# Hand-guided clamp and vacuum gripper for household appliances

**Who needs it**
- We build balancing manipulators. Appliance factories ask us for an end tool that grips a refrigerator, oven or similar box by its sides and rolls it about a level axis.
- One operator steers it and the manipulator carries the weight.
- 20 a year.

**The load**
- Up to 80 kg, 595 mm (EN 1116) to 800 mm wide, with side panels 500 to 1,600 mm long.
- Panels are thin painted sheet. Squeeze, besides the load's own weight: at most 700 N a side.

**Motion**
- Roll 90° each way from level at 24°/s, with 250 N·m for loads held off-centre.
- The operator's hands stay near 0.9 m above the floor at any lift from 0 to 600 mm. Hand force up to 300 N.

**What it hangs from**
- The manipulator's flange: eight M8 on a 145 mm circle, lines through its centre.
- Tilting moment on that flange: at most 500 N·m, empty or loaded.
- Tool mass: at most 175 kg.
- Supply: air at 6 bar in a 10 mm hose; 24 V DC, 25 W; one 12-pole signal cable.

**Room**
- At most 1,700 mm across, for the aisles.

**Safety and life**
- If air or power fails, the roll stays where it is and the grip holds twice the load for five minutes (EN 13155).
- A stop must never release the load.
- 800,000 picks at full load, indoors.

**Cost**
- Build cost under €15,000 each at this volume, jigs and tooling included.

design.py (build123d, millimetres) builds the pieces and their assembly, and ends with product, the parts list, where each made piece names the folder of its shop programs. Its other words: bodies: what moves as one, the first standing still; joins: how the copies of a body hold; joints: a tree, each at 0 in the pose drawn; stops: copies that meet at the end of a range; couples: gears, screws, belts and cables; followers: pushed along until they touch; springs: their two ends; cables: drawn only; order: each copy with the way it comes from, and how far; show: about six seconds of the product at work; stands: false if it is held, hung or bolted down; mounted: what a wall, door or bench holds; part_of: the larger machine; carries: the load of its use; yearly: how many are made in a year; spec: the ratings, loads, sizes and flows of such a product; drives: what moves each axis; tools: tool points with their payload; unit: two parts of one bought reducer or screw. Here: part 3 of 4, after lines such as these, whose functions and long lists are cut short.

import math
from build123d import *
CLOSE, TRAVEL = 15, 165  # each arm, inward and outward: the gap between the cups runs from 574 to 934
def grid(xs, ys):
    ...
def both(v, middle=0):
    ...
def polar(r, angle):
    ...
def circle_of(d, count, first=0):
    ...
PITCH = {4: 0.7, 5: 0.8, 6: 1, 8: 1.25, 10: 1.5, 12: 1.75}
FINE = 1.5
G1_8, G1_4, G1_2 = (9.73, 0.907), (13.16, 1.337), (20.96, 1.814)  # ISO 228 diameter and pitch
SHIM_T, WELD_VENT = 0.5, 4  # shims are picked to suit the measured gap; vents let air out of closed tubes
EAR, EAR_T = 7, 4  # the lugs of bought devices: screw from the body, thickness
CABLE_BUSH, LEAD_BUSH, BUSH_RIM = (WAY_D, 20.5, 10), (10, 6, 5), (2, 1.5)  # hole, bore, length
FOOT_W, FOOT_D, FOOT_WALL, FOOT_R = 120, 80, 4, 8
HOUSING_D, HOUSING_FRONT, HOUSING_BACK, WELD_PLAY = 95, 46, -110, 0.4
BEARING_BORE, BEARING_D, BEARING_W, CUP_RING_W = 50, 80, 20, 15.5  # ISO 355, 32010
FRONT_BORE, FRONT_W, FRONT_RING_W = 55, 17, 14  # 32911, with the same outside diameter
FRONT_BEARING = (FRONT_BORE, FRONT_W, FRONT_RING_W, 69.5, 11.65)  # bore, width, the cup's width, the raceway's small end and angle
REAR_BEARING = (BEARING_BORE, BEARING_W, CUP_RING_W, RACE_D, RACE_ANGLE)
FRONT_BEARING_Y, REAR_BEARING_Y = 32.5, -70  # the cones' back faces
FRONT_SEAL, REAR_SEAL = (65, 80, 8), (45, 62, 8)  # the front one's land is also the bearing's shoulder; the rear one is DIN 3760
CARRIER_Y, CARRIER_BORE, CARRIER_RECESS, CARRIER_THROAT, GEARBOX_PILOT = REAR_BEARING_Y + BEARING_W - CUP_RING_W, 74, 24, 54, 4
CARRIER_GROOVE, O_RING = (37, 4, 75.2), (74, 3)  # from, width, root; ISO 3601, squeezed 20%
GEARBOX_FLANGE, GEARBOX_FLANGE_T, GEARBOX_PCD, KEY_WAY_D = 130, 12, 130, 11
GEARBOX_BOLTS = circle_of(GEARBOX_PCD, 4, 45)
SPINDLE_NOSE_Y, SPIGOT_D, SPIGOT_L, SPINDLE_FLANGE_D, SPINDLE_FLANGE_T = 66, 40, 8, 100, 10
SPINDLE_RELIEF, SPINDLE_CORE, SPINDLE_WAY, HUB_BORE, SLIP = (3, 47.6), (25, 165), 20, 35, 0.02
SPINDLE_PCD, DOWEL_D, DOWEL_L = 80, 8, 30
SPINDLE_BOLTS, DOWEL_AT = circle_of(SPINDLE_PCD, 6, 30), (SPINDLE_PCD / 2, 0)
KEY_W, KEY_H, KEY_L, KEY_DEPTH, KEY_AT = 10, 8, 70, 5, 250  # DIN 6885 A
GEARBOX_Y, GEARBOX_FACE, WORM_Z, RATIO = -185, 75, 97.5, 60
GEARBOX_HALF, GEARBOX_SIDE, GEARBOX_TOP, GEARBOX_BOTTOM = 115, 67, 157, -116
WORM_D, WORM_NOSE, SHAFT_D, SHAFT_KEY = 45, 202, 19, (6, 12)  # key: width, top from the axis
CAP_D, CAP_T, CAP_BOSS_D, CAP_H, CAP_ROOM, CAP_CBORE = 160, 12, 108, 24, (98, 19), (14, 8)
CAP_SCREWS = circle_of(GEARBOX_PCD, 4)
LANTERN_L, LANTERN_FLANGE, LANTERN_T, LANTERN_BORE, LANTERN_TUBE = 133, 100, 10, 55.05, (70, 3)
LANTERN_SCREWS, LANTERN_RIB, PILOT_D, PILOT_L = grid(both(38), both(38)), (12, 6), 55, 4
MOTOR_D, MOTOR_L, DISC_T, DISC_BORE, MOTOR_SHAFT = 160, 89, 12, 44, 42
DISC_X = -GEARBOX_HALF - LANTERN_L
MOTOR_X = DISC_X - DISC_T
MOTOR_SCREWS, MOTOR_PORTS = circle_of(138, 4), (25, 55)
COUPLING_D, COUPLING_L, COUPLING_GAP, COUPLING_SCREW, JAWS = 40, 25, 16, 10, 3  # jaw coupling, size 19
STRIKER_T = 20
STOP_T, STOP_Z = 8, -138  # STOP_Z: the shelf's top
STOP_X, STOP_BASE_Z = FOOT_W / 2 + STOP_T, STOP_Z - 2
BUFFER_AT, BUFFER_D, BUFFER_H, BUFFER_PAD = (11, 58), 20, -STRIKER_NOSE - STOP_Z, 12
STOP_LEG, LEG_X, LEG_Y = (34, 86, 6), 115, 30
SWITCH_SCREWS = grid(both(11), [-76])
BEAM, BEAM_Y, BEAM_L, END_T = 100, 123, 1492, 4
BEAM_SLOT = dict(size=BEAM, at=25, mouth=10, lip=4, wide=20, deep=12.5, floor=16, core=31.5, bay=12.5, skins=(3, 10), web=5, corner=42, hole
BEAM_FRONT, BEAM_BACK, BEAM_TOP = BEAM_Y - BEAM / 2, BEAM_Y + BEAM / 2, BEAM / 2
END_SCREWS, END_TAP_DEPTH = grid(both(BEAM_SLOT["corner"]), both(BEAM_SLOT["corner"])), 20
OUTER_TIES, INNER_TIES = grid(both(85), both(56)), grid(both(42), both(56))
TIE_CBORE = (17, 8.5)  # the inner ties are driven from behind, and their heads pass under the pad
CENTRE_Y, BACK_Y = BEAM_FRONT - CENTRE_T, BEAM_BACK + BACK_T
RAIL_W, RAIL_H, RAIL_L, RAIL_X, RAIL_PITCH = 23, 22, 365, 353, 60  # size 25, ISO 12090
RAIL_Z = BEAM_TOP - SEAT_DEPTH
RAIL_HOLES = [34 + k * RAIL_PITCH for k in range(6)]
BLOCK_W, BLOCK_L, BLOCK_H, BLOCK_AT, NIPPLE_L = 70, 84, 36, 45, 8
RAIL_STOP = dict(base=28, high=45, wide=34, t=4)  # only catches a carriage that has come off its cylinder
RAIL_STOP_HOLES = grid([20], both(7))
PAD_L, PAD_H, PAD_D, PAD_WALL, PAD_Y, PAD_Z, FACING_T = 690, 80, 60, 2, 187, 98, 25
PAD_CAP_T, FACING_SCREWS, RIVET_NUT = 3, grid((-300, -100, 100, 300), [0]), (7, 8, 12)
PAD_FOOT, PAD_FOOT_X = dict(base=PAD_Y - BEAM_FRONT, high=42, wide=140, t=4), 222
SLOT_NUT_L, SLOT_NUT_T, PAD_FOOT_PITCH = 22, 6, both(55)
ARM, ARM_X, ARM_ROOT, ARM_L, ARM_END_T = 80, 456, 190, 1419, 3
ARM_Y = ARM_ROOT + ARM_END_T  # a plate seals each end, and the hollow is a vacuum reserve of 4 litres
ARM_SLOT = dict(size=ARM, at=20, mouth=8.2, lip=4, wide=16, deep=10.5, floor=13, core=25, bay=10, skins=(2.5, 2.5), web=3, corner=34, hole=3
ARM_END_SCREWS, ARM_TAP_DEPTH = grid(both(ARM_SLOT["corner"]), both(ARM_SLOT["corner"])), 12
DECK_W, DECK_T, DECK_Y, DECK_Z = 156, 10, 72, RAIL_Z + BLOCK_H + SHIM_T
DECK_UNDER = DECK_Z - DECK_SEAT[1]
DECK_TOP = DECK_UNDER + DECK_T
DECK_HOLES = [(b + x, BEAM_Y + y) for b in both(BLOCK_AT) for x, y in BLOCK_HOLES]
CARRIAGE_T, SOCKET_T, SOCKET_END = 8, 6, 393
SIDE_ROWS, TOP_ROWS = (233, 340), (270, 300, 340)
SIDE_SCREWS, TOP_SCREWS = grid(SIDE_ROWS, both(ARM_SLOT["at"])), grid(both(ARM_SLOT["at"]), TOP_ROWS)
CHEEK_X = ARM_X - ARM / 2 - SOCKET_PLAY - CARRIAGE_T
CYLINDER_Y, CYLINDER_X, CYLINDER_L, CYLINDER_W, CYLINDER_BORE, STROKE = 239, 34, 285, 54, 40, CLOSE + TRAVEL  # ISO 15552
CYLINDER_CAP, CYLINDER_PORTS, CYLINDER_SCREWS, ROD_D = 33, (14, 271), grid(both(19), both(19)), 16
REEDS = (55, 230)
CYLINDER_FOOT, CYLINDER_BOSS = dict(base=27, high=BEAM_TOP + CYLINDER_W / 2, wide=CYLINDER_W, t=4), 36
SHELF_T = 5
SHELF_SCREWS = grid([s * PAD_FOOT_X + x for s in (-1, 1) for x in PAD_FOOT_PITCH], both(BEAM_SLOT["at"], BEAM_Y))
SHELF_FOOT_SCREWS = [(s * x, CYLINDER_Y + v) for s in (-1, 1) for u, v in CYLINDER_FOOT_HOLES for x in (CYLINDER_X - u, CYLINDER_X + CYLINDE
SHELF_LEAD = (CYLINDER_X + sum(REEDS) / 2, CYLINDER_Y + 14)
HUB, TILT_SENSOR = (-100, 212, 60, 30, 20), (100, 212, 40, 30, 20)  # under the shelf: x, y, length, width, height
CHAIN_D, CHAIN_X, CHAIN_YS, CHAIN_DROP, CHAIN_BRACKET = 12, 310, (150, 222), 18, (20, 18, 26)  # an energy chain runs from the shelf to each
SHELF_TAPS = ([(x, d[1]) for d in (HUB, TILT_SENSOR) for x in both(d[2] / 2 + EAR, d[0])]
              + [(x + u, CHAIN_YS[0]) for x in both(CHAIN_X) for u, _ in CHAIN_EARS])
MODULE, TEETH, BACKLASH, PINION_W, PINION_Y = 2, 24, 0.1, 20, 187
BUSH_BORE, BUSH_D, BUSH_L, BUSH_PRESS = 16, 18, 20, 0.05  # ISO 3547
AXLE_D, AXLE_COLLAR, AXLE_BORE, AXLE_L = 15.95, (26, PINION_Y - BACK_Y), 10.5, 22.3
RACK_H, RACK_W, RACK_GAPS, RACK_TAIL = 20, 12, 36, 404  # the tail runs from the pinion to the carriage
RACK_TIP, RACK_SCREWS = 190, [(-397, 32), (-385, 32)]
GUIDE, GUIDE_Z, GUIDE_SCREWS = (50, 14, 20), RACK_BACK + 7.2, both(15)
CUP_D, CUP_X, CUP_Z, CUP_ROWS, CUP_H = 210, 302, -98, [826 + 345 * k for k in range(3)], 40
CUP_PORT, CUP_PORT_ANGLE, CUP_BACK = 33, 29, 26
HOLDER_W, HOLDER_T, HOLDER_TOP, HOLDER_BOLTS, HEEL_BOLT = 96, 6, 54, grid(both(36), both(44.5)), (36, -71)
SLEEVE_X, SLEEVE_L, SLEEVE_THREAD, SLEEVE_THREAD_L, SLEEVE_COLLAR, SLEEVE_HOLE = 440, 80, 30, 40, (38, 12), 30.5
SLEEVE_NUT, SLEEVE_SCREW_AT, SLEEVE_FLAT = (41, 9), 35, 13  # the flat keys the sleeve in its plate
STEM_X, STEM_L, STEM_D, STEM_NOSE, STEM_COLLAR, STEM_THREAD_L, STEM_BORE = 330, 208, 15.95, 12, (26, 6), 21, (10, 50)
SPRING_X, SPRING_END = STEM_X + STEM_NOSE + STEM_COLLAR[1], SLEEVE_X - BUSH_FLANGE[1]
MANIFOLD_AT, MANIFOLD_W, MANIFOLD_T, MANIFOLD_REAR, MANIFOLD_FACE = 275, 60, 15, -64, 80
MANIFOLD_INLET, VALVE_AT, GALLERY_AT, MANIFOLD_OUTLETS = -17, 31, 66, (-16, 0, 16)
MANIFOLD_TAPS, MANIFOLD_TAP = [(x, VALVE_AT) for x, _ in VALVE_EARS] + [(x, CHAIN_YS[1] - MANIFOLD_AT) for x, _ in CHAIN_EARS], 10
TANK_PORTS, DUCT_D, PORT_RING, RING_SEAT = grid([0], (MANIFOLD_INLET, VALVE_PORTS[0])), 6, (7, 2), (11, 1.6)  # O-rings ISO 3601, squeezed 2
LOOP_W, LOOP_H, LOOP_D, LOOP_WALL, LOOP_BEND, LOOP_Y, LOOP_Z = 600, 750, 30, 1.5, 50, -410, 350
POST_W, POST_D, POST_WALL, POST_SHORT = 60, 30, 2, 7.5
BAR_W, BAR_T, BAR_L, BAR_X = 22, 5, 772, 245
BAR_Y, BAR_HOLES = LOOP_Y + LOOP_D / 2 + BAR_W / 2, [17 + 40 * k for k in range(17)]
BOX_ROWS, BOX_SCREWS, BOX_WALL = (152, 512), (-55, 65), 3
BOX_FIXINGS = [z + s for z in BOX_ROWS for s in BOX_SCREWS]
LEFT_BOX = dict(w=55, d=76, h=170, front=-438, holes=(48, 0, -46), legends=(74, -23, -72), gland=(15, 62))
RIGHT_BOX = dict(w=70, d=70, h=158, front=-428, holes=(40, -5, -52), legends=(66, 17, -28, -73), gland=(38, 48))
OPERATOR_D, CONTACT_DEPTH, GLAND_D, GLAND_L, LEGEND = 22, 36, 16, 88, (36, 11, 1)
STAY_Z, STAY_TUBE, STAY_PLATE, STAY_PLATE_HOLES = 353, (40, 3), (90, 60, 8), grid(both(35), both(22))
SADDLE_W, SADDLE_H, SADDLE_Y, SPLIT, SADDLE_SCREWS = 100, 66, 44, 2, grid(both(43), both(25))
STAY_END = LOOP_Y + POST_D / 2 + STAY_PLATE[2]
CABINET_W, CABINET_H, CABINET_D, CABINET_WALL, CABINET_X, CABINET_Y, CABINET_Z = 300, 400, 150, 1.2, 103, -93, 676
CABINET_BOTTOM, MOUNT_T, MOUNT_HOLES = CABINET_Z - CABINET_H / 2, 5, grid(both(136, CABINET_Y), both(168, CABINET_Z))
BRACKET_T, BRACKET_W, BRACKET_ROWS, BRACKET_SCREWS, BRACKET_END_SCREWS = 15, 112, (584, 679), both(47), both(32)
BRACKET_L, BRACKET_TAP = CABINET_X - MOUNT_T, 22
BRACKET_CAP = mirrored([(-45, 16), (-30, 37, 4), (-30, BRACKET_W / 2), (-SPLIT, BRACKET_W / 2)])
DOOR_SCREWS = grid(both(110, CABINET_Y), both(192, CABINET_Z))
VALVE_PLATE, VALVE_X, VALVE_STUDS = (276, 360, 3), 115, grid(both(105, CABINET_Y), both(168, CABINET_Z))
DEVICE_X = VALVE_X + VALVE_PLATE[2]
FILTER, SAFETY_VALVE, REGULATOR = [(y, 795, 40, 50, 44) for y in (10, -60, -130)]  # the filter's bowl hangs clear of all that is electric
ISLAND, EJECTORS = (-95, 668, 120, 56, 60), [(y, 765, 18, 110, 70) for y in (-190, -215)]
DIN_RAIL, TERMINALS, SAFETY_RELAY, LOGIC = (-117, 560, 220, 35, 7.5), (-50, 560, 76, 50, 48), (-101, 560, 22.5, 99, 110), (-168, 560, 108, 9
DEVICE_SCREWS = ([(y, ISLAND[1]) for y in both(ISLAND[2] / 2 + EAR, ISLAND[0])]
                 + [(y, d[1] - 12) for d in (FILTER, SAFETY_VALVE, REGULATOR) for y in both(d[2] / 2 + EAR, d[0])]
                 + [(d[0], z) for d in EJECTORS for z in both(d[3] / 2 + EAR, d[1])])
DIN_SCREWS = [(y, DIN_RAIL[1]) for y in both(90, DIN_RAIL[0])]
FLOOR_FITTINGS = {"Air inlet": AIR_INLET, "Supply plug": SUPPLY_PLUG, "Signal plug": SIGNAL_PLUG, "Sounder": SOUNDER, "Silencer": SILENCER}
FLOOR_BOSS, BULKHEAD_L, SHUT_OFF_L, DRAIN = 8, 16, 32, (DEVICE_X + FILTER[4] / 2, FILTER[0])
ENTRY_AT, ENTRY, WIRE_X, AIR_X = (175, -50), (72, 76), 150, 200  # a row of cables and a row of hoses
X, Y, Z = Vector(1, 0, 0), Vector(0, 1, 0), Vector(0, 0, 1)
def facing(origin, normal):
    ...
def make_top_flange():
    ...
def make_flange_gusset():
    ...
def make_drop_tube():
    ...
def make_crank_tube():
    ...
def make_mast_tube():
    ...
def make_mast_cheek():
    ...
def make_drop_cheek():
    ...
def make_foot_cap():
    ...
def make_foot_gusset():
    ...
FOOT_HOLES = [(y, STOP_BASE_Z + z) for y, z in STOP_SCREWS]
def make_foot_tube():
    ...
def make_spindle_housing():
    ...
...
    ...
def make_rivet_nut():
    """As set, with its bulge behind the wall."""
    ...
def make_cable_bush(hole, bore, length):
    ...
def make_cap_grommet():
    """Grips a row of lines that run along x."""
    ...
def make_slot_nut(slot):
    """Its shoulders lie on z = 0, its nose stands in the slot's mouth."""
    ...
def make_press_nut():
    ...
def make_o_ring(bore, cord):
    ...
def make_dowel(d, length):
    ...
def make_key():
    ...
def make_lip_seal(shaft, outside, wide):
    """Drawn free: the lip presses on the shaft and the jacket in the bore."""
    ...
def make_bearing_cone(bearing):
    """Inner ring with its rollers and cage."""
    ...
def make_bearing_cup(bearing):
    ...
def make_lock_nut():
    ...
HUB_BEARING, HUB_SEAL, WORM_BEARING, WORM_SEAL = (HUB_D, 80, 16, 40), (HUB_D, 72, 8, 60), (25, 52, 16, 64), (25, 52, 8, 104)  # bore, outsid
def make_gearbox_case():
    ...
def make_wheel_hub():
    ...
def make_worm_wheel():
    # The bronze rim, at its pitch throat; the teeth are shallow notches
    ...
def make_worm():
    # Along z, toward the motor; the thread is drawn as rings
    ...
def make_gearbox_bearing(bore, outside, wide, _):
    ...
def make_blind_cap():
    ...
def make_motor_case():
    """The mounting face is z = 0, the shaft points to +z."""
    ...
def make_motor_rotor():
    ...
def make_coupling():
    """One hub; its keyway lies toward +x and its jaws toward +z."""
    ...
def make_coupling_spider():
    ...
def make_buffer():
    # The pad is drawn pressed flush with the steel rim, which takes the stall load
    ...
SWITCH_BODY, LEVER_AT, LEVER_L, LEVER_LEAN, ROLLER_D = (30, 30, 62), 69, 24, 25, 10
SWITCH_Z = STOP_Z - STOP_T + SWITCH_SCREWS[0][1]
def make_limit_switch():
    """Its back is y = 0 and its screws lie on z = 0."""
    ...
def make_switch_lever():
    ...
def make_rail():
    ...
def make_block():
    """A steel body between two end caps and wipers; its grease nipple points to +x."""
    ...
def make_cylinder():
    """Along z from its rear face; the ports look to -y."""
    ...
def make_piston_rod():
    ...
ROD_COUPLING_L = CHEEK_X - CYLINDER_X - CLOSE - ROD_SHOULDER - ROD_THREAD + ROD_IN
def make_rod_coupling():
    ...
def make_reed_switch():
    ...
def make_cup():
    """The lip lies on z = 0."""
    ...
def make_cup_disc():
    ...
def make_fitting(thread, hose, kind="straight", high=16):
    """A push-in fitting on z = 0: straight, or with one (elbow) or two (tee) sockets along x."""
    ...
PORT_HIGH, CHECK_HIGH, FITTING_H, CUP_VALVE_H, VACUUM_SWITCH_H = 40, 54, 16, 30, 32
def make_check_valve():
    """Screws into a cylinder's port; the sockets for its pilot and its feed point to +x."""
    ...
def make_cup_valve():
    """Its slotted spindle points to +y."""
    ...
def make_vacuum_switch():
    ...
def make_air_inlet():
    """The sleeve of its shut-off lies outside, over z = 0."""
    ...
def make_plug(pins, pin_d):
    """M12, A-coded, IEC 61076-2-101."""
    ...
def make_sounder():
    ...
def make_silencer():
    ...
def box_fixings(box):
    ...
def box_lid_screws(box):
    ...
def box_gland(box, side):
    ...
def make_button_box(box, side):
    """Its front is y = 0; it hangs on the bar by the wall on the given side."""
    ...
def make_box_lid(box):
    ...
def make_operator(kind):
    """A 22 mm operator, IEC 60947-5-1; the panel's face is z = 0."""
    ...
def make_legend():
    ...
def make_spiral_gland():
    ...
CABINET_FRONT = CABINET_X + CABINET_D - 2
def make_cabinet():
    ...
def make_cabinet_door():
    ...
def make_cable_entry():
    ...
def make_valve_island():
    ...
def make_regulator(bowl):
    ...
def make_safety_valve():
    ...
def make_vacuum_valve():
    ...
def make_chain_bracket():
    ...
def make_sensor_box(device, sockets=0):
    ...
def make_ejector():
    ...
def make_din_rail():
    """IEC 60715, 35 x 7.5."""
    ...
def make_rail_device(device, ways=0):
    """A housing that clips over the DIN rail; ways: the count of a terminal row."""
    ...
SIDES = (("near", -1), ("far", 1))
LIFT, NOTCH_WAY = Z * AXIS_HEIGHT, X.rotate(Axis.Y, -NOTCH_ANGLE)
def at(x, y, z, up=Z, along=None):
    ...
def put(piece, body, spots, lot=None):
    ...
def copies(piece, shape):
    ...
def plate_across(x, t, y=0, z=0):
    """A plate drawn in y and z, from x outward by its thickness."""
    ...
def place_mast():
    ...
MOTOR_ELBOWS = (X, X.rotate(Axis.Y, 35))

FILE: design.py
def place_roll_joint():
    on_axis = lambda y, way=-Y: [at(0, y, 0, way)]
    put("Front seal", "frame", on_axis(HOUSING_FRONT - 2))
    for lot, y, way in (("front bearing", FRONT_BEARING_Y, -Y), ("rear bearing", REAR_BEARING_Y, Y)):
        put(f"{lot.capitalize()} cup", "frame", on_axis(y, way), lot)
        put(f"{lot.capitalize()} cone", "beam", on_axis(y, way), lot)
    put("Bearing spacer", "frame", on_axis(FRONT_BEARING_Y - FRONT_W))
    put("Spindle", "beam", on_axis(SPINDLE_NOSE_Y))
    put("Lock nut", "beam", on_axis(REAR_BEARING_Y))
    put("Seal carrier", "frame", on_axis(CARRIER_Y))
    put("O-ring", "frame", on_axis(CARRIER_Y - CARRIER_GROOVE[0] - CARRIER_GROOVE[1] / 2))
    put("Rear seal", "frame", on_axis(CARRIER_Y - CARRIER_RECESS))
    put("Key", "beam", [at(0, SPINDLE_NOSE_Y - KEY_AT, HUB_BORE / 2 - KEY_DEPTH, Z, Y)])
    put("Gearbox case", "frame", [at(0, GEARBOX_Y, 0)], "gearbox")
    put("Wheel hub", "beam", on_axis(GEARBOX_Y), "gearbox")
    put("Worm wheel", "beam", on_axis(GEARBOX_Y), "gearbox")
    on_worm = lambda x, way=X, along=Y: [at(x, GEARBOX_Y, WORM_Z, way, along)]
    put("Worm", "worm", on_worm(0, -X, Z), "gearbox")
    for s in (-1, 1):
        put("Hub bearing", "frame", on_axis(GEARBOX_Y + s * HUB_BEARING[3], s * Y), "gearbox")
        put("Hub seal", "frame", on_axis(GEARBOX_Y + s * HUB_SEAL[3], s * Y), "gearbox")
        put("Worm bearing", "frame", on_worm(s * WORM_BEARING[3], s * X), "gearbox")
    put("Worm seal", "frame", on_worm(-WORM_SEAL[3], -X), "gearbox")
    put("Blind cap", "frame", on_worm(WORM_SEAL[3]), "gearbox")
    put("Screw M10x30", "frame", [at(x, HOUSING_BACK + GEARBOX_FLANGE_T, z, Y) for x, z in GEARBOX_BOLTS], "gearbox screws")
    put("Gearbox cap", "frame", on_axis(GEARBOX_Y - GEARBOX_FACE))
    put("Cap grommet", "frame", [at(0, GEARBOX_Y - GEARBOX_FACE, 0, -Y, NOTCH_WAY)])
    put("Screw M8x20", "frame", [at(x, GEARBOX_Y - GEARBOX_FACE - CAP_T + CAP_CBORE[1], z, -Y) for x, z in CAP_SCREWS], "cap screws")
    for shaft, nose, s in (("worm", -WORM_NOSE, -1), ("motor", MOTOR_X + MOTOR_SHAFT, 1)):
        put("Coupling", "worm", on_worm(nose - s * COUPLING_L, s * X, Z), f"{shaft} hub")
        put("Set screw M6x8", "worm", [at(nose - s * (COUPLING_L - COUPLING_SCREW), GEARBOX_Y, WORM_Z - SHAFT_D / 2 - 8, -Z)], f"{shaft} hub screw")
    put("Coupling spider", "worm", on_worm(-WORM_NOSE, -X, Z))
    put("Lantern flange", "frame", on_worm(-GEARBOX_HALF - LANTERN_T), "inner lantern flange")
    put("Lantern flange", "frame", on_worm(DISC_X), "outer lantern flange")
    put("Lantern tube", "frame", on_worm(DISC_X + LANTERN_T))
    start = Vector(DISC_X + LANTERN_T, GEARBOX_Y, WORM_Z)
    put("Lantern rib", "frame", [at(*(start + way * LANTERN_TUBE[0] / 2 - X.cross(way) * LANTERN_RIB[1] / 2), X.cross(way), X) for way in (Y, Z, -Y, -Z)])
    round_worm = lambda x, spots, way: [at(x, GEARBOX_Y + u, WORM_Z + v, way) for u, v in spots]
    put("Screw M8x25", "frame", round_worm(-GEARBOX_HALF - LANTERN_T, LANTERN_SCREWS, -X), "lantern screws")
    put("Motor disc", "frame", on_worm(MOTOR_X))
    put("Air motor", "frame", on_worm(MOTOR_X), "motor")
    put("Motor rotor", "worm", on_worm(MOTOR_X, X, Z), "motor")
    put("Countersunk screw M6x25", "frame", round_worm(DISC_X, MOTOR_SCREWS, X), "motor screws")
    put("Screw M8x20", "frame", round_worm(DISC_X + LANTERN_T, LANTERN_SCREWS, X), "disc screws")
    put("Motor fitting", "frame", [at(MOTOR_X - port, GEARBOX_Y + MOTOR_D / 2 - 1, WORM_Z, Y, way) for port, way in zip(MOTOR_PORTS, MOTOR_ELBOWS)])
    for side, s in SIDES:
        put("Stop base", "frame", [plate_across(s * FOOT_W / 2, STOP_T, 0, STOP_BASE_Z)], f"{side} stop base")
        put("Stop shelf", "frame", [at(s * STOP_X, 0, STOP_Z - STOP_T * (s > 0), s * Z, s * X)], f"{side} stop shelf")
        put("Stop leg", "frame", [at(s * LEG_X, LEG_Y, STOP_Z - STOP_T, -Y)], f"{side} stop leg")
        put("Screw M8x25", "frame", [at(s * STOP_X, y, z, s * X) for y, z in FOOT_HOLES], f"{side} stop screws")
        put("Lock nut M8", "frame", [at(s * (FOOT_W / 2 - FOOT_WALL), y, z, -s * X) for y, z in FOOT_HOLES], f"{side} stop nuts")
        put("Buffer", "frame", [at(s * (STOP_X + BUFFER_AT[0]), BUFFER_AT[1], STOP_Z)])
        put("Limit switch", "frame", [at(s * LEG_X, LEG_Y, SWITCH_Z)], "switches")
        put("Switch lever", f"{side} lever", [at(s * LEG_X, LEG_Y + SWITCH_BODY[1], SWITCH_Z + LEVER_AT, Y, -X) * Rot(0, 0, -s * LEVER_LEAN)], "switches")
        put("Screw M4x16", "frame", [at(s * LEG_X + x, LEG_Y - STOP_LEG[2], SWITCH_Z, -Y) for x, _ in SWITCH_SCREWS], "switch screws")


FACES = (("top", 1), ("bottom", -1))
CYLINDER_PORT_Z, SHELF_UNDER = -CYLINDER_W / 2, -BEAM_TOP - SHELF_T


def place_beam():
    put("Dowel", "beam", [at(DOWEL_AT[0], CENTRE_Y - SPINDLE_FLANGE_T, DOWEL_AT[1], Y)])
    put("Centre plate", "beam", [at(0, CENTRE_Y, 0, Y)])
    put("Countersunk screw M10x25", "beam", [at(x, BEAM_FRONT, z, Y) for x, z in SPINDLE_BOLTS])
    put("Beam", "beam", [at(0, BEAM_Y, 0, X)])
    put("Back plate", "beam", [at(0, BEAM_BACK, 0, Y)])
    put("Near striker", "beam", [at(0, BEAM_FRONT, 0, -Y)], "strikers")
    put("Far striker", "beam", [at(0, BEAM_FRONT, 0, -Y)], "strikers")
    for x, z in OUTER_TIES:
        on_striker = z == STRIKER_BOLT[1]
        if not on_striker:
            put("Washer M10", "beam", [at(x, CENTRE_Y, z, -Y)], "tie washers")
        put("Screw M10x130", "beam", [at(x, BEAM_FRONT - STRIKER_T if on_striker else CENTRE_Y - WASHER[10][2], z, -Y)], "outer ties")
    put("Screw M10x130", "beam", [at(x, BACK_Y - TIE_CBORE[1], z, Y) for x, z in INNER_TIES], "inner ties")
    put("Nut M10", "beam", [at(x, CENTRE_Y, z, -Y) for x, z in INNER_TIES])
    put("Cable bush", "beam", [at(0, BEAM_FRONT, 0, -Y)], "front bush")
    put("Cable bush", "beam", [at(0, BEAM_Y, -BEAM_TOP, -Z)], "bottom bush")
    for side, s in SIDES:
        for face, f in FACES:
            for row, x in zip(("inner", "outer"), PAD_FOOT_PITCH):
                put("Beam slot nut", "beam", [at(s * (PAD_FOOT_X + x), y, f * (BEAM_TOP - BEAM_SLOT["lip"]), f * Z) for y in both(BEAM_SLOT["at"], BEAM_Y)],
                    f"{side} {row} slot nuts")
            put("Rail", "beam", [at(s * RAIL_X, BEAM_Y, f * RAIL_Z, f * Z, s * X)], f"{face} rails")
            put("Screw M6x25", "beam", [at(s * (RAIL_X + h), BEAM_Y, f * (RAIL_Z + RAIL_H - 9), f * Z) for h in RAIL_HOLES], f"{face} rail screws")
            put("Guide block", f"{side} arm", [at(s * (ARM_X + k * BLOCK_AT), BEAM_Y, f * RAIL_Z, f * Z, s * k * X) for k in (-1, 1)], f"{side} blocks")
            put("Rail stop", "beam", [at(s * (RAIL_X + RAIL_L), BEAM_Y, f * BEAM_TOP, f * Z, s * X)], f"{face} rail stops")
            put("Countersunk screw M4x12", "beam", [at(s * (RAIL_X + RAIL_L + u), BEAM_Y + v, f * (BEAM_TOP + RAIL_STOP["t"]), f * Z)
                                                    for u, v in RAIL_STOP_HOLES], f"{face} rail stop screws")
        put("Beam end plate", "beam", [at(s * BEAM_L / 2, BEAM_Y, 0, s * X)], f"{side} beam end")
        put("Screw M8x20", "beam", [at(s * (BEAM_L / 2 + END_T), BEAM_Y + u, v, s * X) for u, v in END_SCREWS], f"{side} beam end screws")
        put("Pad cap", "beam", [at(s * PAD_L / 2, PAD_Y + PAD_D / 2, PAD_Z, s * X)], f"{side} pad cap")
        put("Pad foot", "beam", [at(s * PAD_FOOT_X, PAD_Y, BEAM_TOP, Z, -Y)])
    put("Pad tube", "beam", [at(0, PAD_Y + PAD_D / 2, PAD_Z, X)])
    put("Pad facing", "beam", [at(0, PAD_Y + PAD_D, PAD_Z, Y)])
    put("Rivet nut", "beam", [at(x, PAD_Y + PAD_D, PAD_Z, Y) for x, _ in FACING_SCREWS])
    put("Screw M5x25", "beam", [at(x, PAD_Y + PAD_D + FACING_T - FACING_CBORE[1], PAD_Z, Y) for x, _ in FACING_SCREWS], "facing screws")
    put("Washer screw M8x20", "beam", [at(x, y, BEAM_TOP + PAD_FOOT["t"]) for x, y in SHELF_SCREWS], "pad screws")

def place_clamp_drive():
    under = lambda spots, lift=0: [at(x, y, SHELF_UNDER - lift, -Z) for x, y, *_ in spots]
    put("Cylinder shelf", "beam", [at(0, 0, SHELF_UNDER)])
    put("Washer screw M8x20", "beam", under(SHELF_SCREWS), "shelf screws")
    put("Screw M6x16", "beam", under(SHELF_FOOT_SCREWS), "shelf foot screws")
    put("Lock nut M6", "beam", [at(x, y, CYLINDER_FOOT["t"] - BEAM_TOP) for x, y in SHELF_FOOT_SCREWS], "shelf foot nuts")
    put("Lead bush", "beam", under([SHELF_LEAD]), "shelf bush")
    for piece, spots in (("Sensor hub", [HUB]), ("Tilt sensor", [TILT_SENSOR]), ("Chain bracket", grid(both(CHAIN_X), CHAIN_YS[:1]))):
        put(piece, "beam", under(spots), "shelf devices")
    put("Screw M4x8", "beam", under(SHELF_TAPS, EAR_T), "shelf device screws")
    put("Pinion axle", "beam", [at(0, BACK_Y, 0, Y)])
    put("Washer M10", "beam", [at(0, BACK_Y + AXLE_L, 0, Y)], "axle washer")
    put("Screw M10x35", "beam", [at(0, BACK_Y + AXLE_L + WASHER[10][2], 0, Y)])
    put("Pinion", "pinion", [at(0, PINION_Y, 0, Y) * Rot(0, 0, 180 / TEETH)])
    put("Bush", "pinion", [at(0, PINION_Y, 0, Y)], "pinion bush")
    put("Rack guide", "beam", [at(0, BACK_Y, z, Y) for z in both(GUIDE_Z)])
    put("Screw M5x30", "beam", [at(x, BACK_Y + GUIDE[2], z, Y) for x, z in GUIDE_TAPS])
    for side, s in SIDES:
        axis = at(s * CYLINDER_X, CYLINDER_Y, 0, s * X, s * Y)
        put("Cylinder", "beam", [axis], f"{side} cylinder")
        put("Piston rod", f"{side} arm", [axis * Pos(0, 0, CLOSE)], f"{side} cylinder")
        put("Rod coupling", f"{side} arm", [at(s * CHEEK_X, CYLINDER_Y, 0, -s * X)], f"{side} rod coupling")
        put("Rod nut", f"{side} arm", [at(s * (CHEEK_X - ROD_COUPLING_L), CYLINDER_Y, 0, -s * X)], f"{side} rod nut")
        for end, x, way in (("rear", CYLINDER_X, -s), ("front", CYLINDER_X + CYLINDER_L, s)):
            put("Cylinder foot", "beam", [at(s * x, CYLINDER_Y, -BEAM_TOP, Z, way * X)], f"{side} {end} foot")
            put("Screw M6x16", "beam", [at(s * x + way * CYLINDER_FOOT["t"], CYLINDER_Y + u, v, way * X) for u, v in CYLINDER_SCREWS],
                f"{side} {end} foot screws")
        for piece, port in zip(("Cylinder tee", "Check valve"), CYLINDER_PORTS):
            put(piece, "beam", [at(s * (CYLINDER_X + port), CYLINDER_Y, CYLINDER_PORT_Z, -Z, -s * X)], "cylinder fittings")
        turned = Rot(0, 90 + 90 * s, 0)  # the far rack is the near one turned over
        put("Rack", f"{side} arm", [turned * at(0, ARM_ROOT + RACK_W, 0, -Y)])
        put("Screw M6x20", f"{side} arm", [turned * at(x, ARM_ROOT + RACK_W, z, Y) for x, z in RACK_SCREWS], "rack screws")
    put("Reed switch", "beam", [at(CYLINDER_X + r, CYLINDER_Y + 14, CYLINDER_PORT_Z + 8, -Z) for r in REEDS])


def place_arm(side, s):
    body, middle = f"{side} arm", s * ARM_X
    own = Pos(middle, 0, 0) * Rot(0, 90 + 90 * s, 0)  # the far back and socket plate are the near ones turned over
    put("Carriage back", body, [own * at(0, ARM_ROOT, 0, -Y)], f"{side} back")
    put("Outer cheek", body, [plate_across(s * (ARM_X + ARM / 2), CARRIAGE_T)], f"{side} outer cheek")
    put("Inner cheek", body, [plate_across(s * CHEEK_X, CARRIAGE_T)], f"{side} inner cheek")
    put("Socket plate", body, [own * at(0, 0, ARM / 2 if s < 0 else -ARM / 2 - SOCKET_T)], f"{side} socket plate")
    put("Arm", body, [at(middle, ARM_Y, 0, Y)], f"{side} arm profile")
    for end, y, way in (("root", ARM_Y, -Y), ("tip", ARM_Y + ARM_L, Y)):
        put("Arm end plate", body, [at(middle, y, 0, way)], f"{side} {end} plate")
        put("Button screw M4x12", body, [at(middle + u, y + way.Y * ARM_END_T, v, way) for u, v in ARM_END_SCREWS], f"{side} {end} screws")
    for way, rows in ((Z, TOP_ROWS), (s * X, SIDE_ROWS), (-Z, [MANIFOLD_AT])):
        for y in rows:
            under_lip = Vector(middle, y, 0) + way * (ARM / 2 - ARM_SLOT["lip"])
            put("Arm slot nut", body, [at(*(under_lip + way.cross(Y) * u), way, Y) for u in both(ARM_SLOT["at"])], f"{side} slot nuts {y}")
    for face, f in FACES:
        put("Deck", body, [at(middle, 0, f * DECK_UNDER, f * Z, f * X)], f"{side} {face} deck")
        put("Block shim", body, [at(middle, 0, f * (DECK_Z - SHIM_T), f * Z, f * X)])
        put("Washer screw M8x20", body, [at(middle + x, y, f * DECK_TOP, f * Z) for x, y in DECK_HOLES], f"{face} deck screws")
    put("Washer screw M8x20", body, [at(middle + x, y, ARM / 2 + SOCKET_T) for x, y in TOP_SCREWS], f"{side} top arm screws")
    put("Washer screw M8x20", body, [at(middle + s * (ARM / 2 + CARRIAGE_T), y, z, s * X) for y, z in SIDE_SCREWS], f"{side} side arm screws")


MANIFOLD_Z, MANIFOLD_BOTTOM = -ARM / 2 - MANIFOLD_T / 2, -ARM / 2 - MANIFOLD_T
# What feeds each cup, from the root: piece, place outward, length. Only the tip cup, which a short load leaves open, has a shut-off valve.
CUP_FEEDS = [("Hose fitting", MANIFOLD_OUTLETS[1], FITTING_H), ("Hose fitting", MANIFOLD_OUTLETS[0], FITTING_H), ("Cup valve", MANIFOLD_OUTLETS[2], CUP_VALVE_H)]


def place_manifold(side, s):
    body, middle = f"{side} arm", s * ARM_X
    under = lambda spots, z=MANIFOLD_BOTTOM: [at(middle + x, MANIFOLD_AT + y, z, -Z, s * X) for x, y in spots]
    put("Manifold", body, [at(middle, MANIFOLD_AT, -ARM / 2, -Z, -X)], f"{side} manifold")
    put("Port ring", body, under(TANK_PORTS, -ARM / 2 - RING_SEAT[1] / 2), f"{side} port rings")
    put("Set screw M8x8", body, [at(middle - MANIFOLD_W / 2 - 1, MANIFOLD_AT + GALLERY_AT, MANIFOLD_Z, -X)], f"{side} manifold plug")
    for piece, x, _ in CUP_FEEDS:
        put(piece, body, [at(middle + s * x, MANIFOLD_AT + MANIFOLD_FACE, MANIFOLD_Z, Y)], f"{side} manifold outlets")
    for piece, y in (("Chain bracket", CHAIN_YS[1] - MANIFOLD_AT), ("Manifold elbow", MANIFOLD_INLET), ("Vacuum valve", VALVE_AT), ("Vacuum switch", GALLERY_AT)):
        put(piece, body, under([(0, y)]), f"{side} manifold devices")
    put("Screw M4x12", body, under(MANIFOLD_TAPS, MANIFOLD_BOTTOM - EAR_T), f"{side} manifold device screws")
    put("Washer screw M8x25", body, under(grid(both(ARM_SLOT["at"]), [0])))


CUP_PORT_AT = polar(-CUP_PORT, CUP_PORT_ANGLE)


def place_cups(side, s):
    inner, outer = ARM_X - ARM / 2, ARM_X + ARM / 2
    for k, y in enumerate(CUP_ROWS, 1):
        arm, cup = f"{side} arm", f"{side} cup {k}"
        on_stem = lambda x, way=s: [at(s * x, y, CUP_Z, way * X, -way * Y)]
        on_plate = lambda x, spots, way: [at(s * x, y + u, v, way * X) for u, v in spots]
        for piece, body, spots in (
                ("Outer holder", arm, [plate_across(s * outer, HOLDER_T, y)]),
                ("Inner holder", arm, [plate_across(s * (inner - HOLDER_T), HOLDER_T, y)]),
                ("Screw M8x100", arm, on_plate(outer + HOLDER_T, HOLDER_BOLTS, s)),
                ("Nut M8", arm, on_plate(inner - HOLDER_T, HOLDER_BOLTS, -s)),
                ("Heel spacer", arm, on_plate(inner, [HEEL_BOLT], s)),
                ("Screw M6x100", arm, on_plate(inner - HOLDER_T, [HEEL_BOLT], -s)),
                ("Lock nut M6", arm, on_plate(outer + HOLDER_T, [HEEL_BOLT], s)),
                ("Stem sleeve", arm, on_stem(SLEEVE_X)),
                ("Set screw M5x16", arm, [at(s * (SLEEVE_X + SLEEVE_SCREW_AT), y, CUP_Z - SLEEVE_THREAD / 2 - 6.8, -Z)]),
                ("Nut M5", arm, [at(s * (SLEEVE_X + SLEEVE_SCREW_AT), y, CUP_Z - SLEEVE_THREAD / 2, -Z)]),
                ("Stem spring", arm, on_stem(SPRING_X)),
                ("Stem", cup, on_stem(STEM_X)),
                ("Stem nut", cup, on_stem(SLEEVE_X + SLEEVE_L))):
            put(piece, body, spots, f"{side} {piece}")
        put("Flanged bush", arm, on_stem(SLEEVE_X), f"{side} inner bushes")
        put("Bush", arm, on_stem(SLEEVE_X + SLEEVE_L, -s), f"{side} outer bushes")
        put("Sleeve nut", arm, on_stem(outer, -s), f"{side} inner sleeve nuts")
        put("Sleeve nut", arm, on_stem(outer + HOLDER_T), f"{side} outer sleeve nuts")
        for piece in ("Cup", "Cup disc"):
            put(piece, cup, [at(s * CUP_X, y, CUP_Z, s * X, Vector(0, *CUP_PORT_AT))], f"{side} cups")
        put("Hose fitting", cup, [at(s * (CUP_X + CUP_BACK), y + CUP_PORT_AT[0], CUP_Z + CUP_PORT_AT[1], s * X)], f"{side} cup fittings")


BOXES = (("Left", -1, LEFT_BOX, ("Stop button", "Enabling button", "Selector")), ("Right", 1, RIGHT_BOX, ("Lever switch", "Green button", "Red button")))


def gland_at(s, box, z):
    return Vector(s * (BAR_X - box["w"] / 2), box["front"], z + box["h"] / 2) + Vector(*box_gland(box, s))


def place_handle():
    post_back = LOOP_Y - POST_D / 2
    put("Handle post", "frame", [at(0, LOOP_Y, LOOP_Z)])
    for side, s in SIDES:
        put("Handle bow", "frame", [at(0, LOOP_Y, LOOP_Z, -s * Y, s * X)], f"{side} bow")
        put("Box bar" if s > 0 else "Near box bar", "frame", [at(s * BAR_X, BAR_Y, 0, s * X, s * Y)], "box bars")
        put("Countersunk screw M5x12", "frame", [at(s * (BAR_X + BAR_T), BAR_Y, z, s * X) for z in BOX_FIXINGS], f"{side} box screws")
    put("Stay saddle", "frame", [at(0, 0, STAY_Z)])
    put("Stay cap", "frame", [at(0, 0, STAY_Z)])
    put("Screw M6x60", "frame", [at(x, -SADDLE_Y, STAY_Z + z, -Y) for x, z in SADDLE_SCREWS], "saddle screws")
    put("Stay tube", "frame", [at(0, -SADDLE_Y, STAY_Z, -Y)])
    put("Stay plate", "frame", [at(0, STAY_END, STAY_Z, -Y)], "inner stay plate")
    put("Stay plate", "frame", [at(0, post_back, STAY_Z, -Y)], "outer stay plate")
    put("Screw M6x60", "frame", [at(x, STAY_END, STAY_Z + z, Y) for x, z in STAY_PLATE_HOLES], "stay plate screws")
    put("Lock nut M6", "frame", [at(x, post_back - STAY_PLATE[2], STAY_Z + z, -Y) for x, z in STAY_PLATE_HOLES], "stay nuts")
    for hand, s, box, operators in BOXES:
        x, front, back = s * (BAR_X - box["w"] / 2), box["front"], box["front"] + box["d"]
        for z in BOX_ROWS:
            put(f"{hand} box", "frame", [at(x, front, z)], "boxes")
            put(f"{hand} box lid", "frame", [at(x, back - BOX_WALL, z)], "box lids")
            put("Button screw M4x12", "frame", [at(x + u, back, z + v, Y) for u, v in box_lid_screws(box)], "lid screws")
            put("Spiral gland", "frame", [at(*gland_at(s, box, z))])
            put("Gland nut", "frame", [at(*(gland_at(s, box, z) - Z * BOX_WALL), -Z)])
            put("Legend plate", "frame", [at(x, front, z + h, -Y) for h in box["legends"]])
            for operator, h in zip(operators, box["holes"]):
                put(operator, "frame", [at(x, front, z + h, -Y)], "operators")
                put("Panel nut", "frame", [at(x, front + BOX_WALL, z + h, Y)])


def place_cabinet():
    on_plate = lambda x, spots: [at(x, y, z, X) for y, z, *_ in spots]
    put("Cabinet bracket", "frame", [at(0, 0, z - BRACKET_T / 2) for z in BRACKET_ROWS])
    put("Bracket cap", "frame", [at(0, 0, z - BRACKET_T / 2) for z in BRACKET_ROWS])
    put("Screw M8x50", "frame", [at(BRACKET_CAP[1][0], y, z, -X) for y, z in grid(BRACKET_SCREWS, BRACKET_ROWS)])
    put("Mount plate", "frame", [at(BRACKET_L, 0, 0, X)])
    put("Countersunk screw M6x25", "frame", on_plate(CABINET_X, MOUNT_SCREWS), "mount screws")
    put("Cabinet", "frame", [at(0, 0, 0)])
    put("Button screw M4x6", "frame", on_plate(CABINET_X + CABINET_WALL, MOUNT_HOLES), "cabinet screws")
    put("Valve plate", "frame", [at(VALVE_X, 0, 0, X)])
    put("Screw M6x10", "frame", on_plate(DEVICE_X, VALVE_STUDS), "valve plate screws")
    for piece, devices in (("Valve island", [ISLAND]), ("Filter regulator", [FILTER]), ("Safety valve", [SAFETY_VALVE]), ("Clamp regulator", [REGULATOR]),
                           ("Ejector", EJECTORS), ("DIN rail", [DIN_RAIL])):
        put(piece, "frame", on_plate(DEVICE_X, devices), "devices")
    for piece, device in (("Terminal row", TERMINALS), ("Safety relay", SAFETY_RELAY), ("Logic relay", LOGIC)):
        put(piece, "frame", on_plate(DEVICE_X, [device]), "rail devices")
    put("Press nut", "frame", on_plate(VALVE_X, DEVICE_SCREWS + DIN_SCREWS))
    put("Screw M4x12", "frame", on_plate(DEVICE_X + EAR_T, DEVICE_SCREWS), "device screws")
    put("Screw M4x8", "frame", on_plate(DEVICE_X + 1, DIN_SCREWS), "device screws")
    for piece, (x, y, _) in FLOOR_FITTINGS.items():
        put(piece, "frame", [at(x, y, CABINET_BOTTOM, -Z)], "floor fittings")
    put("Cable entry", "frame", [at(*ENTRY_AT, CABINET_BOTTOM)])
    put("Lead bush", "frame", [at(*DRAIN, CABINET_BOTTOM, -Z)], "drain bush")
    put("Cabinet door", "frame", [at(CABINET_FRONT, 0, 0, X)])
    put("Button screw M4x6", "frame", on_plate(CABINET_FRONT + 1.5, DOOR_SCREWS), "door screws")


place_mast()
place_roll_joint()
place_beam()
place_clamp_drive()
for side_and_sign in SIDES:
    place_arm(*side_and_sign)
    place_manifold(*side_and_sign)
    place_cups(*side_and_sign)
place_handle()
place_cabinet()

if __name__ == "__main__":
    assembly = Compound(children=[
        *copies("Top flange", make_top_flange()),  # Top flange
        *copies("Flange gusset", make_flange_gusset()),  # Flange gusset
        *copies("Drop tube", make_drop_tube()),  # Drop tube
        *copies("Crank tube", make_crank_tube()),  # Crank tube
        *copies("Mast tube", make_mast_tube()),  # Mast tube
        *copies("Mast cheek", make_mast_cheek()),  # Mast cheek
        *copies("Drop cheek", make_drop_cheek()),  # Drop cheek
        *copies("Foot cap", make_foot_cap()),  # Foot cap
        *copies("Foot gusset", make_foot_gusset()),  # Foot gusset
        *copies("Foot tube", make_foot_tube()),  # Foot tube
        *copies("Spindle housing", make_spindle_housing()),  # Spindle housing
        *copies("Gearbox flange", make_gearbox_flange()),  # Gearbox flange
        *copies("Spindle", make_spindle()),  # Spindle
        *copies("Bearing spacer", make_bearing_spacer()),  # Bearing spacer
        *copies("Seal carrier", make_seal_carrier()),  # Seal carrier
        *copies("Gearbox cap", make_gearbox_cap()),  # Gearbox cap
        *copies("Lantern flange", make_lantern_flange()),  # Lantern flange
        *copies("Lantern tube", make_lantern_tube()),  # Lantern tube
        *copies("Lantern rib", make_lantern_rib()),  # Lantern rib
        *copies("Motor disc", make_motor_disc()),  # Motor disc
        *copies("Near striker", make_near_striker()),  # Near striker
        *copies("Far striker", make_far_striker()),  # Far striker
        *copies("Stop base", make_stop_base()),  # Stop base
        *copies("Stop shelf", make_stop_shelf()),  # Stop shelf
        *copies("Stop leg", make_stop_leg()),  # Stop leg
        *copies("Centre plate", make_centre_plate()),  # Centre plate
        *copies("Back plate", make_back_plate()),  # Back plate
        *copies("Beam", make_beam()),  # Beam
        *copies("Beam end plate", make_beam_end_plate()),  # Beam end plate
        *copies("Rail stop", make_rail_stop()),  # Rail stop
        *copies("Pad tube", make_pad_tube()),  # Pad tube
        *copies("Pad cap", make_pad_cap()),  # Pad cap
        *copies("Pad foot", make_pad_foot()),  # Pad foot
        *copies("Pad facing", make_pad_facing()),  # Pad facing
        *copies("Cylinder shelf", make_cylinder_shelf()),  # Cylinder shelf
        *copies("Cylinder foot", make_cylinder_foot()),  # Cylinder foot
        *copies("Pinion", make_pinion()),  # Pinion
        *copies("Pinion axle", make_pinion_axle()),  # Pinion axle
        *copies("Rack", make_rack()),  # Rack
        *copies("Rack guide", make_rack_guide()),  # Rack guide
        *copies("Deck", make_deck()),  # Deck
        *copies("Carriage back", make_carriage_back()),  # Carriage back
        *copies("Outer cheek", make_outer_cheek()),  # Outer cheek
        *copies("Inner cheek", make_inner_cheek()),  # Inner cheek
        *copies("Socket plate", make_socket_plate()),  # Socket plate
        *copies("Arm", make_arm()),  # Arm
        *copies("Arm end plate", make_arm_end_plate()),  # Arm end plate
        *copies("Block shim", make_block_shim()),  # Block shim
        *copies("Manifold", make_manifold()),  # Manifold
        *copies("Outer holder", make_outer_holder()),  # Outer holder
        *copies("Inner holder", make_inner_holder()),  # Inner holder
        *copies("Heel spacer", make_heel_spacer()),  # Heel spacer
        *copies("Stem sleeve", make_stem_sleeve()),  # Stem sleeve
        *copies("Stem", make_stem()),  # Stem
        *copies("Stem spring", make_stem_spring()),  # Stem spring
        *copies("Handle bow", make_handle_bow()),  # Handle bow
        *copies("Handle post", make_handle_post()),  # Handle post
        *copies("Box bar", make_box_bar()),  # Box bar
        *copies("Near box bar", make_near_box_bar()),  # Near box bar
        *copies("Stay tube", make_stay_tube()),  # Stay tube
        *copies("Stay plate", make_stay_plate()),  # Stay plate
        *copies("Stay saddle", make_stay_saddle()),  # Stay saddle
        *copies("Stay cap", make_stay_cap()),  # Stay cap
        *copies("Cabinet bracket", make_cabinet_bracket()),  # Cabinet bracket
        *copies("Bracket cap", make_bracket_cap()),  # Bracket cap
        *copies("Mount plate", make_mount_plate()),  # Mount plate
        *copies("Valve plate", make_valve_plate()),  # Valve plate
        *copies("Front seal", make_lip_seal(*FRONT_SEAL)),  # Front seal
        *copies("Rear seal", make_lip_seal(*REAR_SEAL)),  # Rear seal
        *copies("Front bearing cup", make_bearing_cup(FRONT_BEARING)),  # Front bearing cup
        *copies("Front bearing cone", make_bearing_cone(FRONT_BEARING)),  # Front bearing cone
        *copies("Rear bearing cup", make_bearing_cup(REAR_BEARING)),  # Rear bearing cup
        *copies("Rear bearing cone", make_bearing_cone(REAR_BEARING)),  # Rear bearing cone
        *copies("Lock nut", make_lock_nut()),  # Lock nut
        *copies("Key", make_key()),  # Key
        *copies("Gearbox case", make_gearbox_case()),  # Gearbox case
        *copies("Wheel hub", make_wheel_hub()),  # Wheel hub
        *copies("Worm wheel", make_worm_wheel()),  # Worm wheel
        *copies("Worm", make_worm()),  # Worm
        *copies("Hub bearing", make_gearbox_bearing(*HUB_BEARING)),  # Hub bearing
        *copies("Worm bearing", make_gearbox_bearing(*WORM_BEARING)),  # Worm bearing
        *copies("Hub seal", make_lip_seal(*HUB_SEAL[:3])),  # Hub seal
        *copies("Worm seal", make_lip_seal(*WORM_SEAL[:3])),  # Worm seal
        *copies("Blind cap", make_blind_cap()),  # Blind cap
        *copies("Air motor", make_motor_case()),  # Air motor
        *copies("Motor rotor", make_motor_rotor()),  # Motor rotor
        *copies("Motor fitting", make_fitting(G1_4, 8, "elbow")),  # Motor fitting
        *copies("Coupling", make_coupling()),  # Coupling
        *copies("Coupling spider", make_coupling_spider()),  # Coupling spider
        *copies("Buffer", make_buffer()),  # Buffer
        *copies("Limit switch", make_limit_switch()),  # Limit switch
        *copies("Switch lever", make_switch_lever()),  # Switch lever
        *copies("Rail", make_rail()),  # Rail
        *copies("Guide block", make_block()),  # Guide block
        *copies("Cylinder", make_cylinder()),  # Cylinder
        *copies("Piston rod", make_piston_rod()),  # Piston rod
        *copies("Rod coupling", make_rod_coupling()),  # Rod coupling
        *copies("Reed switch", make_reed_switch()),  # Reed switch
        *copies("Cylinder tee", make_fitting(G1_4, 6, "tee", PORT_HIGH)),  # Cylinder tee
        *copies("Check valve", make_check_valve()),  # Check valve
        *copies("Manifold elbow", make_fitting(G1_8, 6, "elbow")),  # Manifold elbow
        *copies("Hose fitting", make_fitting(G1_8, 6)),  # Hose fitting
        *copies("Cup valve", make_cup_valve()),  # Cup valve
        *copies("Vacuum valve", make_vacuum_valve()),  # Vacuum valve
        *copies("Vacuum switch", make_vacuum_switch()),  # Vacuum switch
        *copies("Chain bracket", make_chain_bracket()),  # Chain bracket
        *copies("Sensor hub", make_sensor_box(HUB, 8)),  # Sensor hub
        *copies("Tilt sensor", make_sensor_box(TILT_SENSOR)),  # Tilt sensor
        *copies("Bush", make_plain_ring(BUSH_D + BUSH_PRESS, BUSH_BORE, BUSH_L)),  # Bush
        *copies("Flanged bush", make_flanged_bush()),  # Flanged bush
        *copies("Cup", make_cup()),  # Cup
        *copies("Cup disc", make_cup_disc()),  # Cup disc
        *copies("Sleeve nut", make_nut(SLEEVE_THREAD, *SLEEVE_NUT)),  # Sleeve nut
        *copies("Left box", make_button_box(LEFT_BOX, -1)),  # Left box
        *copies("Right box", make_button_box(RIGHT_BOX, 1)),  # Right box
        *copies("Left box lid", make_box_lid(LEFT_BOX)),  # Left box lid
        *copies("Right box lid", make_box_lid(RIGHT_BOX)),  # Right box lid
        *copies("Stop button", make_operator("mushroom")),  # Stop button
        *copies("Enabling button", make_operator("metal")),  # Enabling button
        *copies("Selector", make_operator("selector")),  # Selector
        *copies("Lever switch", make_operator("lever")),  # Lever switch
        *copies("Green button", make_operator("lamp")),  # Green button
        *copies("Red button", make_operator("lamp")),  # Red button
        *copies("Panel nut", make_nut(OPERATOR_D, 27, 6)),  # Panel nut
        *copies("Legend plate", make_legend()),  # Legend plate
        *copies("Spiral gland", make_spiral_gland()),  # Spiral gland
        *copies("Cabinet", make_cabinet()),  # Cabinet
        *copies("Cabinet door", make_cabinet_door()),  # Cabinet door
        *copies("Cable entry", make_cable_entry()),  # Cable entry
        *copies("Valve island", make_valve_island()),  # Valve island
        *copies("Filter regulator", make_regulator(bowl=True)),  # Filter regulator
        *copies("Safety valve", make_safety_valve()),  # Safety valve
        *copies("Clamp regulator", make_regulator(bowl=False)),  # Clamp regulator
        *copies("Ejector", make_ejector()),  # Ejector
        *copies("DIN rail", make_din_rail()),  # DIN rail
        *copies("Terminal row", make_rail_device(TERMINALS, 21)),  # Terminal row
        *copies("Safety relay", make_rail_device(SAFETY_RELAY)),  # Safety relay
        *copies("Logic relay", make_rail_device(LOGIC)),  # Logic relay
        *copies("Rivet nut", make_rivet_nut()),  # Rivet nut
        *copies("Cable bush", make_cable_bush(*CABLE_BUSH)),  # Cable bush
        *copies("Lead bush", make_cable_bush(*LEAD_BUSH)),  # Lead bush
        *copies("Cap grommet", make_cap_grommet()),  # Cap grommet
        *copies("Air inlet", make_air_inlet()),  # Air inlet
        *copies("Supply plug", make_plug(circle_of(5, 4, 45), 1)),  # Supply plug
        *copies("Signal plug", make_plug(circle_of(5.7, 9, 20) + circle_of(2.2, 3), 0.6)),  # Signal plug
        *copies("Sounder", make_sounder()),  # Sounder
        *copies("Dowel", make_dowel(DOWEL_D, DOWEL_L)),  # Dowel
        *copies("Washer M10", make_plain_ring(*WASHER[10])),  # Washer M10
        *copies("Nut M8", make_nut(8, 13, 6.8)),  # Nut M8
        *copies("Nut M10", make_nut(10, 16, 8.4)),  # Nut M10
        *copies("Lock nut M6", make_nut(6, 10, 5.2, 1.8)),  # Lock nut M6
        *copies("Lock nut M8", make_nut(8, 13, 6.8, 2.4)),  # Lock nut M8
        *copies("Stem nut", make_nut(16, 24, 8, 2.5)),  # Stem nut
        *copies("Nut M5", make_nut(5, 8, 4.7)),  # Nut M5
        *copies("Rod nut", make_nut(12, 19, 6)),  # Rod nut
        *copies("Gland nut", make_nut(GLAND_D, 20, 4)),  # Gland nut
        *copies("Beam slot nut", make_slot_nut(BEAM_SLOT)),  # Beam slot nut
        *copies("Arm slot nut", make_slot_nut(ARM_SLOT)),  # Arm slot nut
        *copies("Press nut", make_press_nut()),  # Press nut
        *copies("O-ring", make_o_ring(CARRIER_GROOVE[2], O_RING[1])),  # O-ring
        *copies("Port ring", make_o_ring(*PORT_RING)),  # Port ring
        *copies("Silencer", make_silencer()),  # Silencer
        *copies("Button screw M4x6", make_button_screw(4, 6)),  # Button screw M4x6
        *copies("Button screw M4x12", make_button_screw(4, 12)),  # Button screw M4x12
        *copies("Countersunk screw M4x12", make_sunk_screw(4, 12)),  # Countersunk screw M4x12
        *copies("Countersunk screw M5x12", make_sunk_screw(5, 12)),  # Countersunk screw M5x12
        *copies("Countersunk screw M6x25", make_sunk_screw(6, 25)),  # Countersunk screw M6x25
        *copies("Countersunk screw M10x25", make_sunk_screw(10, 25)),  # Countersunk screw M10x25
        *copies("Screw M4x8", make_cap_screw(4, 8)),  # Screw M4x8
        *copies("Screw M4x12", make_cap_screw(4, 12)),  # Screw M4x12
        *copies("Screw M4x16", make_cap_screw(4, 16)),  # Screw M4x16
        *copies("Screw M5x25", make_cap_screw(5, 25)),  # Screw M5x25
        *copies("Screw M5x30", make_cap_screw(5, 30)),  # Screw M5x30
        *copies("Screw M6x10", make_cap_screw(6, 10)),  # Screw M6x10
        *copies("Screw M6x16", make_cap_screw(6, 16)),  # Screw M6x16
        *copies("Screw M6x20", make_cap_screw(6, 20)),  # Screw M6x20
        *copies("Screw M6x25", make_cap_screw(6, 25)),  # Screw M6x25
        *copies("Screw M6x60", make_cap_screw(6, 60)),  # Screw M6x60
        *copies("Screw M6x100", make_cap_screw(6, 100)),  # Screw M6x100
        *copies("Screw M8x20", make_cap_screw(8, 20)),  # Screw M8x20
        *copies("Screw M8x25", make_cap_screw(8, 25)),  # Screw M8x25
        *copies("Screw M8x50", make_cap_screw(8, 50)),  # Screw M8x50
        *copies("Screw M8x100", make_cap_screw(8, 100)),  # Screw M8x100
        *copies("Screw M10x30", make_cap_screw(10, 30)),  # Screw M10x30
        *copies("Screw M10x35", make_cap_screw(10, 35)),  # Screw M10x35
        *copies("Screw M10x130", make_cap_screw(10, 130)),  # Screw M10x130
        *copies("Set screw M5x16", make_dog_screw(5, 16)),  # Set screw M5x16
        *copies("Set screw M6x8", make_set_screw(6, 8)),  # Set screw M6x8
        *copies("Set screw M8x8", make_set_screw(8, 8)),  # Set screw M8x8
        *copies("Washer screw M8x20", make_cap_screw(8, 20, washer=True)),  # Washer screw M8x20
        *copies("Washer screw M8x25", make_cap_screw(8, 25, washer=True)),  # Washer screw M8x25
    ])


# ---------------------------------------------------------------- pieces

BLUE, S235, S355, ALUMINIUM, STAINLESS = "#0a96d4 paint", "mild steel S235", "structural steel S355", "aluminium 6061-T6", "stainless steel 304"

MADE = [
    (S355, BLUE, ["Top flange", "Flange gusset", "Drop tube", "Crank tube", "Mast tube", "Mast cheek", "Drop cheek", "Foot cap", "Foot gusset", "Foot tube",
                  "Spindle housing", "Gearbox flange", "Stop base", "Stop shelf", "Stop leg", "Centre plate", "Back plate", "Deck", "Carriage back",
                  "Outer cheek", "Inner cheek", "Socket plate"]),
    (S235, BLUE, ["Cylinder foot", "Handle post"]),
    (S355, "zinc steel", ["Near striker", "Far striker", "Rail stop"]),
    ("alloy steel 42CrMo4", "steel", ["Spindle"]),
    ("steel C45", "blackened steel", ["Pinion", "Pinion axle", "Rack"]),
    ("aluminium 6063-T6", "aluminium", ["Beam", "Arm", "Heel spacer", "Stay tube"]),
    ("aluminium 6063-T6", BLUE, ["Pad tube"]),
    ("aluminium 5052-H32", BLUE, ["Pad cap", "Pad foot"]),
    (ALUMINIUM, "aluminium", ["Seal carrier", "Gearbox cap", "Motor disc", "Beam end plate", "Arm end plate", "Manifold", "Outer holder", "Inner holder",
                              "Bearing spacer", "Stem sleeve", "Stay plate", "Stay saddle", "Stay cap", "Valve plate"]),
    (ALUMINIUM, BLUE, ["Lantern flange", "Lantern tube", "Lantern rib", "Cylinder shelf", "Cabinet bracket", "Bracket cap", "Mount plate"]),
    (STAINLESS, "stainless steel", ["Handle bow", "Box bar", "Near box bar", "Block shim"]),
    ("stainless steel 303", "stainless steel", ["Stem"]),
    ("spring steel", "blackened steel", ["Stem spring"]),
    ("HDPE", "white plastic", ["Pad facing"]),
    ("acetal (POM)", "white plastic", ["Rack guide"]),
]
# Screws are class 10.9 and set with medium thread locker; fittings, the manifolds' plugs and the arms' end plates with sealant.
# Those that squeeze a hollow section are tightened by torque wrench:
#   M10 ties of the beam: 16 N m, 64 kN in all.
#   M8 of the cup holders: 6 N m, 15 kN a holder, 125 MPa in the arm; its two faces grip with 6 kN against 0.35 kN of load.
#   M6 of the handle post: 4 N m, 13 kN in all, 55 MPa in its walls.
# M6 of the stay's saddle: 12 N m, for 610 N m of grip on the mast. M8 of the roll stops: 32 N m on bare faces, 5.2 kN of grip each against 4 at stall.
STANDARDS = {"Screw": "ISO4762", "Countersunk screw": "ISO10642", "Button screw": "ISO7380", "Set screw": "ISO4026", "Washer": "ISO7089", "Nut": "ISO4032",
             "Lock nut": "ISO7040"}


def male(d, length, pitch=None, start=0):
    return [{"male": True, "d": d, "pitch": pitch or PITCH[d], "from": [0, 0, start], "to": [0, 0, start - length]}]


def female(d, depth, spots, face=Plane.XY, pitch=None):
    mouths = [face.from_local_coords((*spot, 0)) for spot in spots]
    return [{"male": False, "d": d, "pitch": pitch or PITCH[d], "from": list(p), "to": list(p - face.z_dir * depth)} for p in mouths]


def nut_thread(d, high, pitch):
    return female(d, high, [(0, 0)], Plane.XY.offset(high), pitch)


def bought(name, material, finish, grams=None, threads=None):
    entry = {"bought": name, "material": material, "finish": finish, "grams": grams, "threads": threads}
    return {key: value for key, value in entry.items() if value}


def fitting(kind, thread, grams):
    return bought(f"push-in {kind}", "brass", "nickel", grams, male(thread[0], 6, thread[1]))


def operator(kind, finish, contacts="one contact"):
    return bought(f"{kind}, 22 mm, 24 V 3 A, {contacts}", "PA6", finish, 45, male(OPERATOR_D, 14, FINE))


def button_box(box, side):
    name, wall = f"push-button enclosure, three holes, {box['w']} x {box['d']} x {box['h']}, IP65", facing(X * side * box["w"] / 2, side * X)
    taps = (female(5, 9, [(y, side * z) for y, z in box_fixings(box)], wall) + female(GLAND_D, BOX_WALL, [box_gland(box, side)], Plane.XY.offset(box["h"] / 2),
        FINE)
            + female(4, 12, [(x, -z) for x, z in box_lid_screws(box)], facing(Y * (box["d"] - BOX_WALL), Y)))
    return bought(name, "aluminium", BLUE, 290, taps), bought(name, "aluminium", BLUE, 60)


MIDDLE, GREY, SWITCH = [(0, 0)], "#b0b2b4 paint", "limit switch EN 50047 with a settable spring-return roller lever, 24 V 3 A"
GEARBOX = "worm gearbox 60:1, centre distance 97.5, one start, self-locking, hollow output 35"
MOTOR = "radial-piston air motor, reversible, 0.25 kW, 10 N m at 240 rpm, 6 bar"
GUIDE_UNIT, CYLINDER_UNIT = "linear guide, ball rail size 25 x 365 with two flanged blocks", "air cylinder ISO 15552, bore 40, stroke 180, cushioned, magnetic piston"
NOSE_BEARING = "taper roller bearing 32911, 55 x 80 x 17"
BEARING, CUP, CABINET = "taper roller bearing 32010 X, 50 x 80 x 20", "flat suction cup 210, NBR on an aluminium disc, G1/2, side port G1/8", "sheet-steel enclosure 400 x 300 x 150, IP54"
BOUGHT = {
    "Front seal": bought("shaft seal 65 x 80 x 8", "rubber NBR", "black rubber", 24),
    "Rear seal": bought("shaft seal DIN 3760 45 x 62 x 8", "rubber NBR", "black rubber", 18),
    "Front bearing cup": bought(NOSE_BEARING, "steel", "steel", 100),
    "Front bearing cone": bought(NOSE_BEARING, "steel", "steel", 180),
    "Rear bearing cup": bought(BEARING, "steel", "steel", 130),
    "Rear bearing cone": bought(BEARING, "steel", "steel", 240),
    "Lock nut": bought("self-locking shaft nut KM10, M50 x 1.5", "steel", "blackened steel", 140, nut_thread(BEARING_BORE, 11, FINE)),
    "Key": bought("parallel key DIN 6885 A 10 x 8 x 70", "steel", "steel", 42),
    "Gearbox case": bought(GEARBOX, "aluminium", GREY, 6500, female(10, 20, GEARBOX_BOLTS, facing(Y * GEARBOX_FACE, Y))
                           + female(8, 20, CAP_SCREWS, facing(-Y * GEARBOX_FACE, -Y))
                           + female(8, 16, LANTERN_SCREWS, facing((-GEARBOX_HALF, 0, WORM_Z), -X))),
    "Wheel hub": bought(GEARBOX, "cast iron", "steel", 2400),
    "Worm wheel": bought(GEARBOX, "bronze", "bronze", 1800),
    "Worm": bought(GEARBOX, "steel", "steel", 1700),
    "Hub bearing": bought(GEARBOX, "steel", "steel", 260),
    "Worm bearing": bought(GEARBOX, "steel", "steel", 150),
    "Hub seal": bought(GEARBOX, "rubber NBR", "black rubber", 22),
    "Worm seal": bought(GEARBOX, "rubber NBR", "black rubber", 16),
    "Blind cap": bought(GEARBOX, "rubber NBR", "black rubber", 16),
    "Air motor": bought(MOTOR, "aluminium", "aluminium", 3000, female(6, 14, MOTOR_SCREWS)
                        + [t for z in MOTOR_PORTS for t in female(G1_4[0], 11, MIDDLE, facing((MOTOR_D / 2 - 1, 0, -z), X), G1_4[1])]),
    "Motor rotor": bought(MOTOR, "steel", "steel", 800),
    "Motor fitting": fitting("swivel elbow with flow control G1/4, hose 8", G1_4, 30),
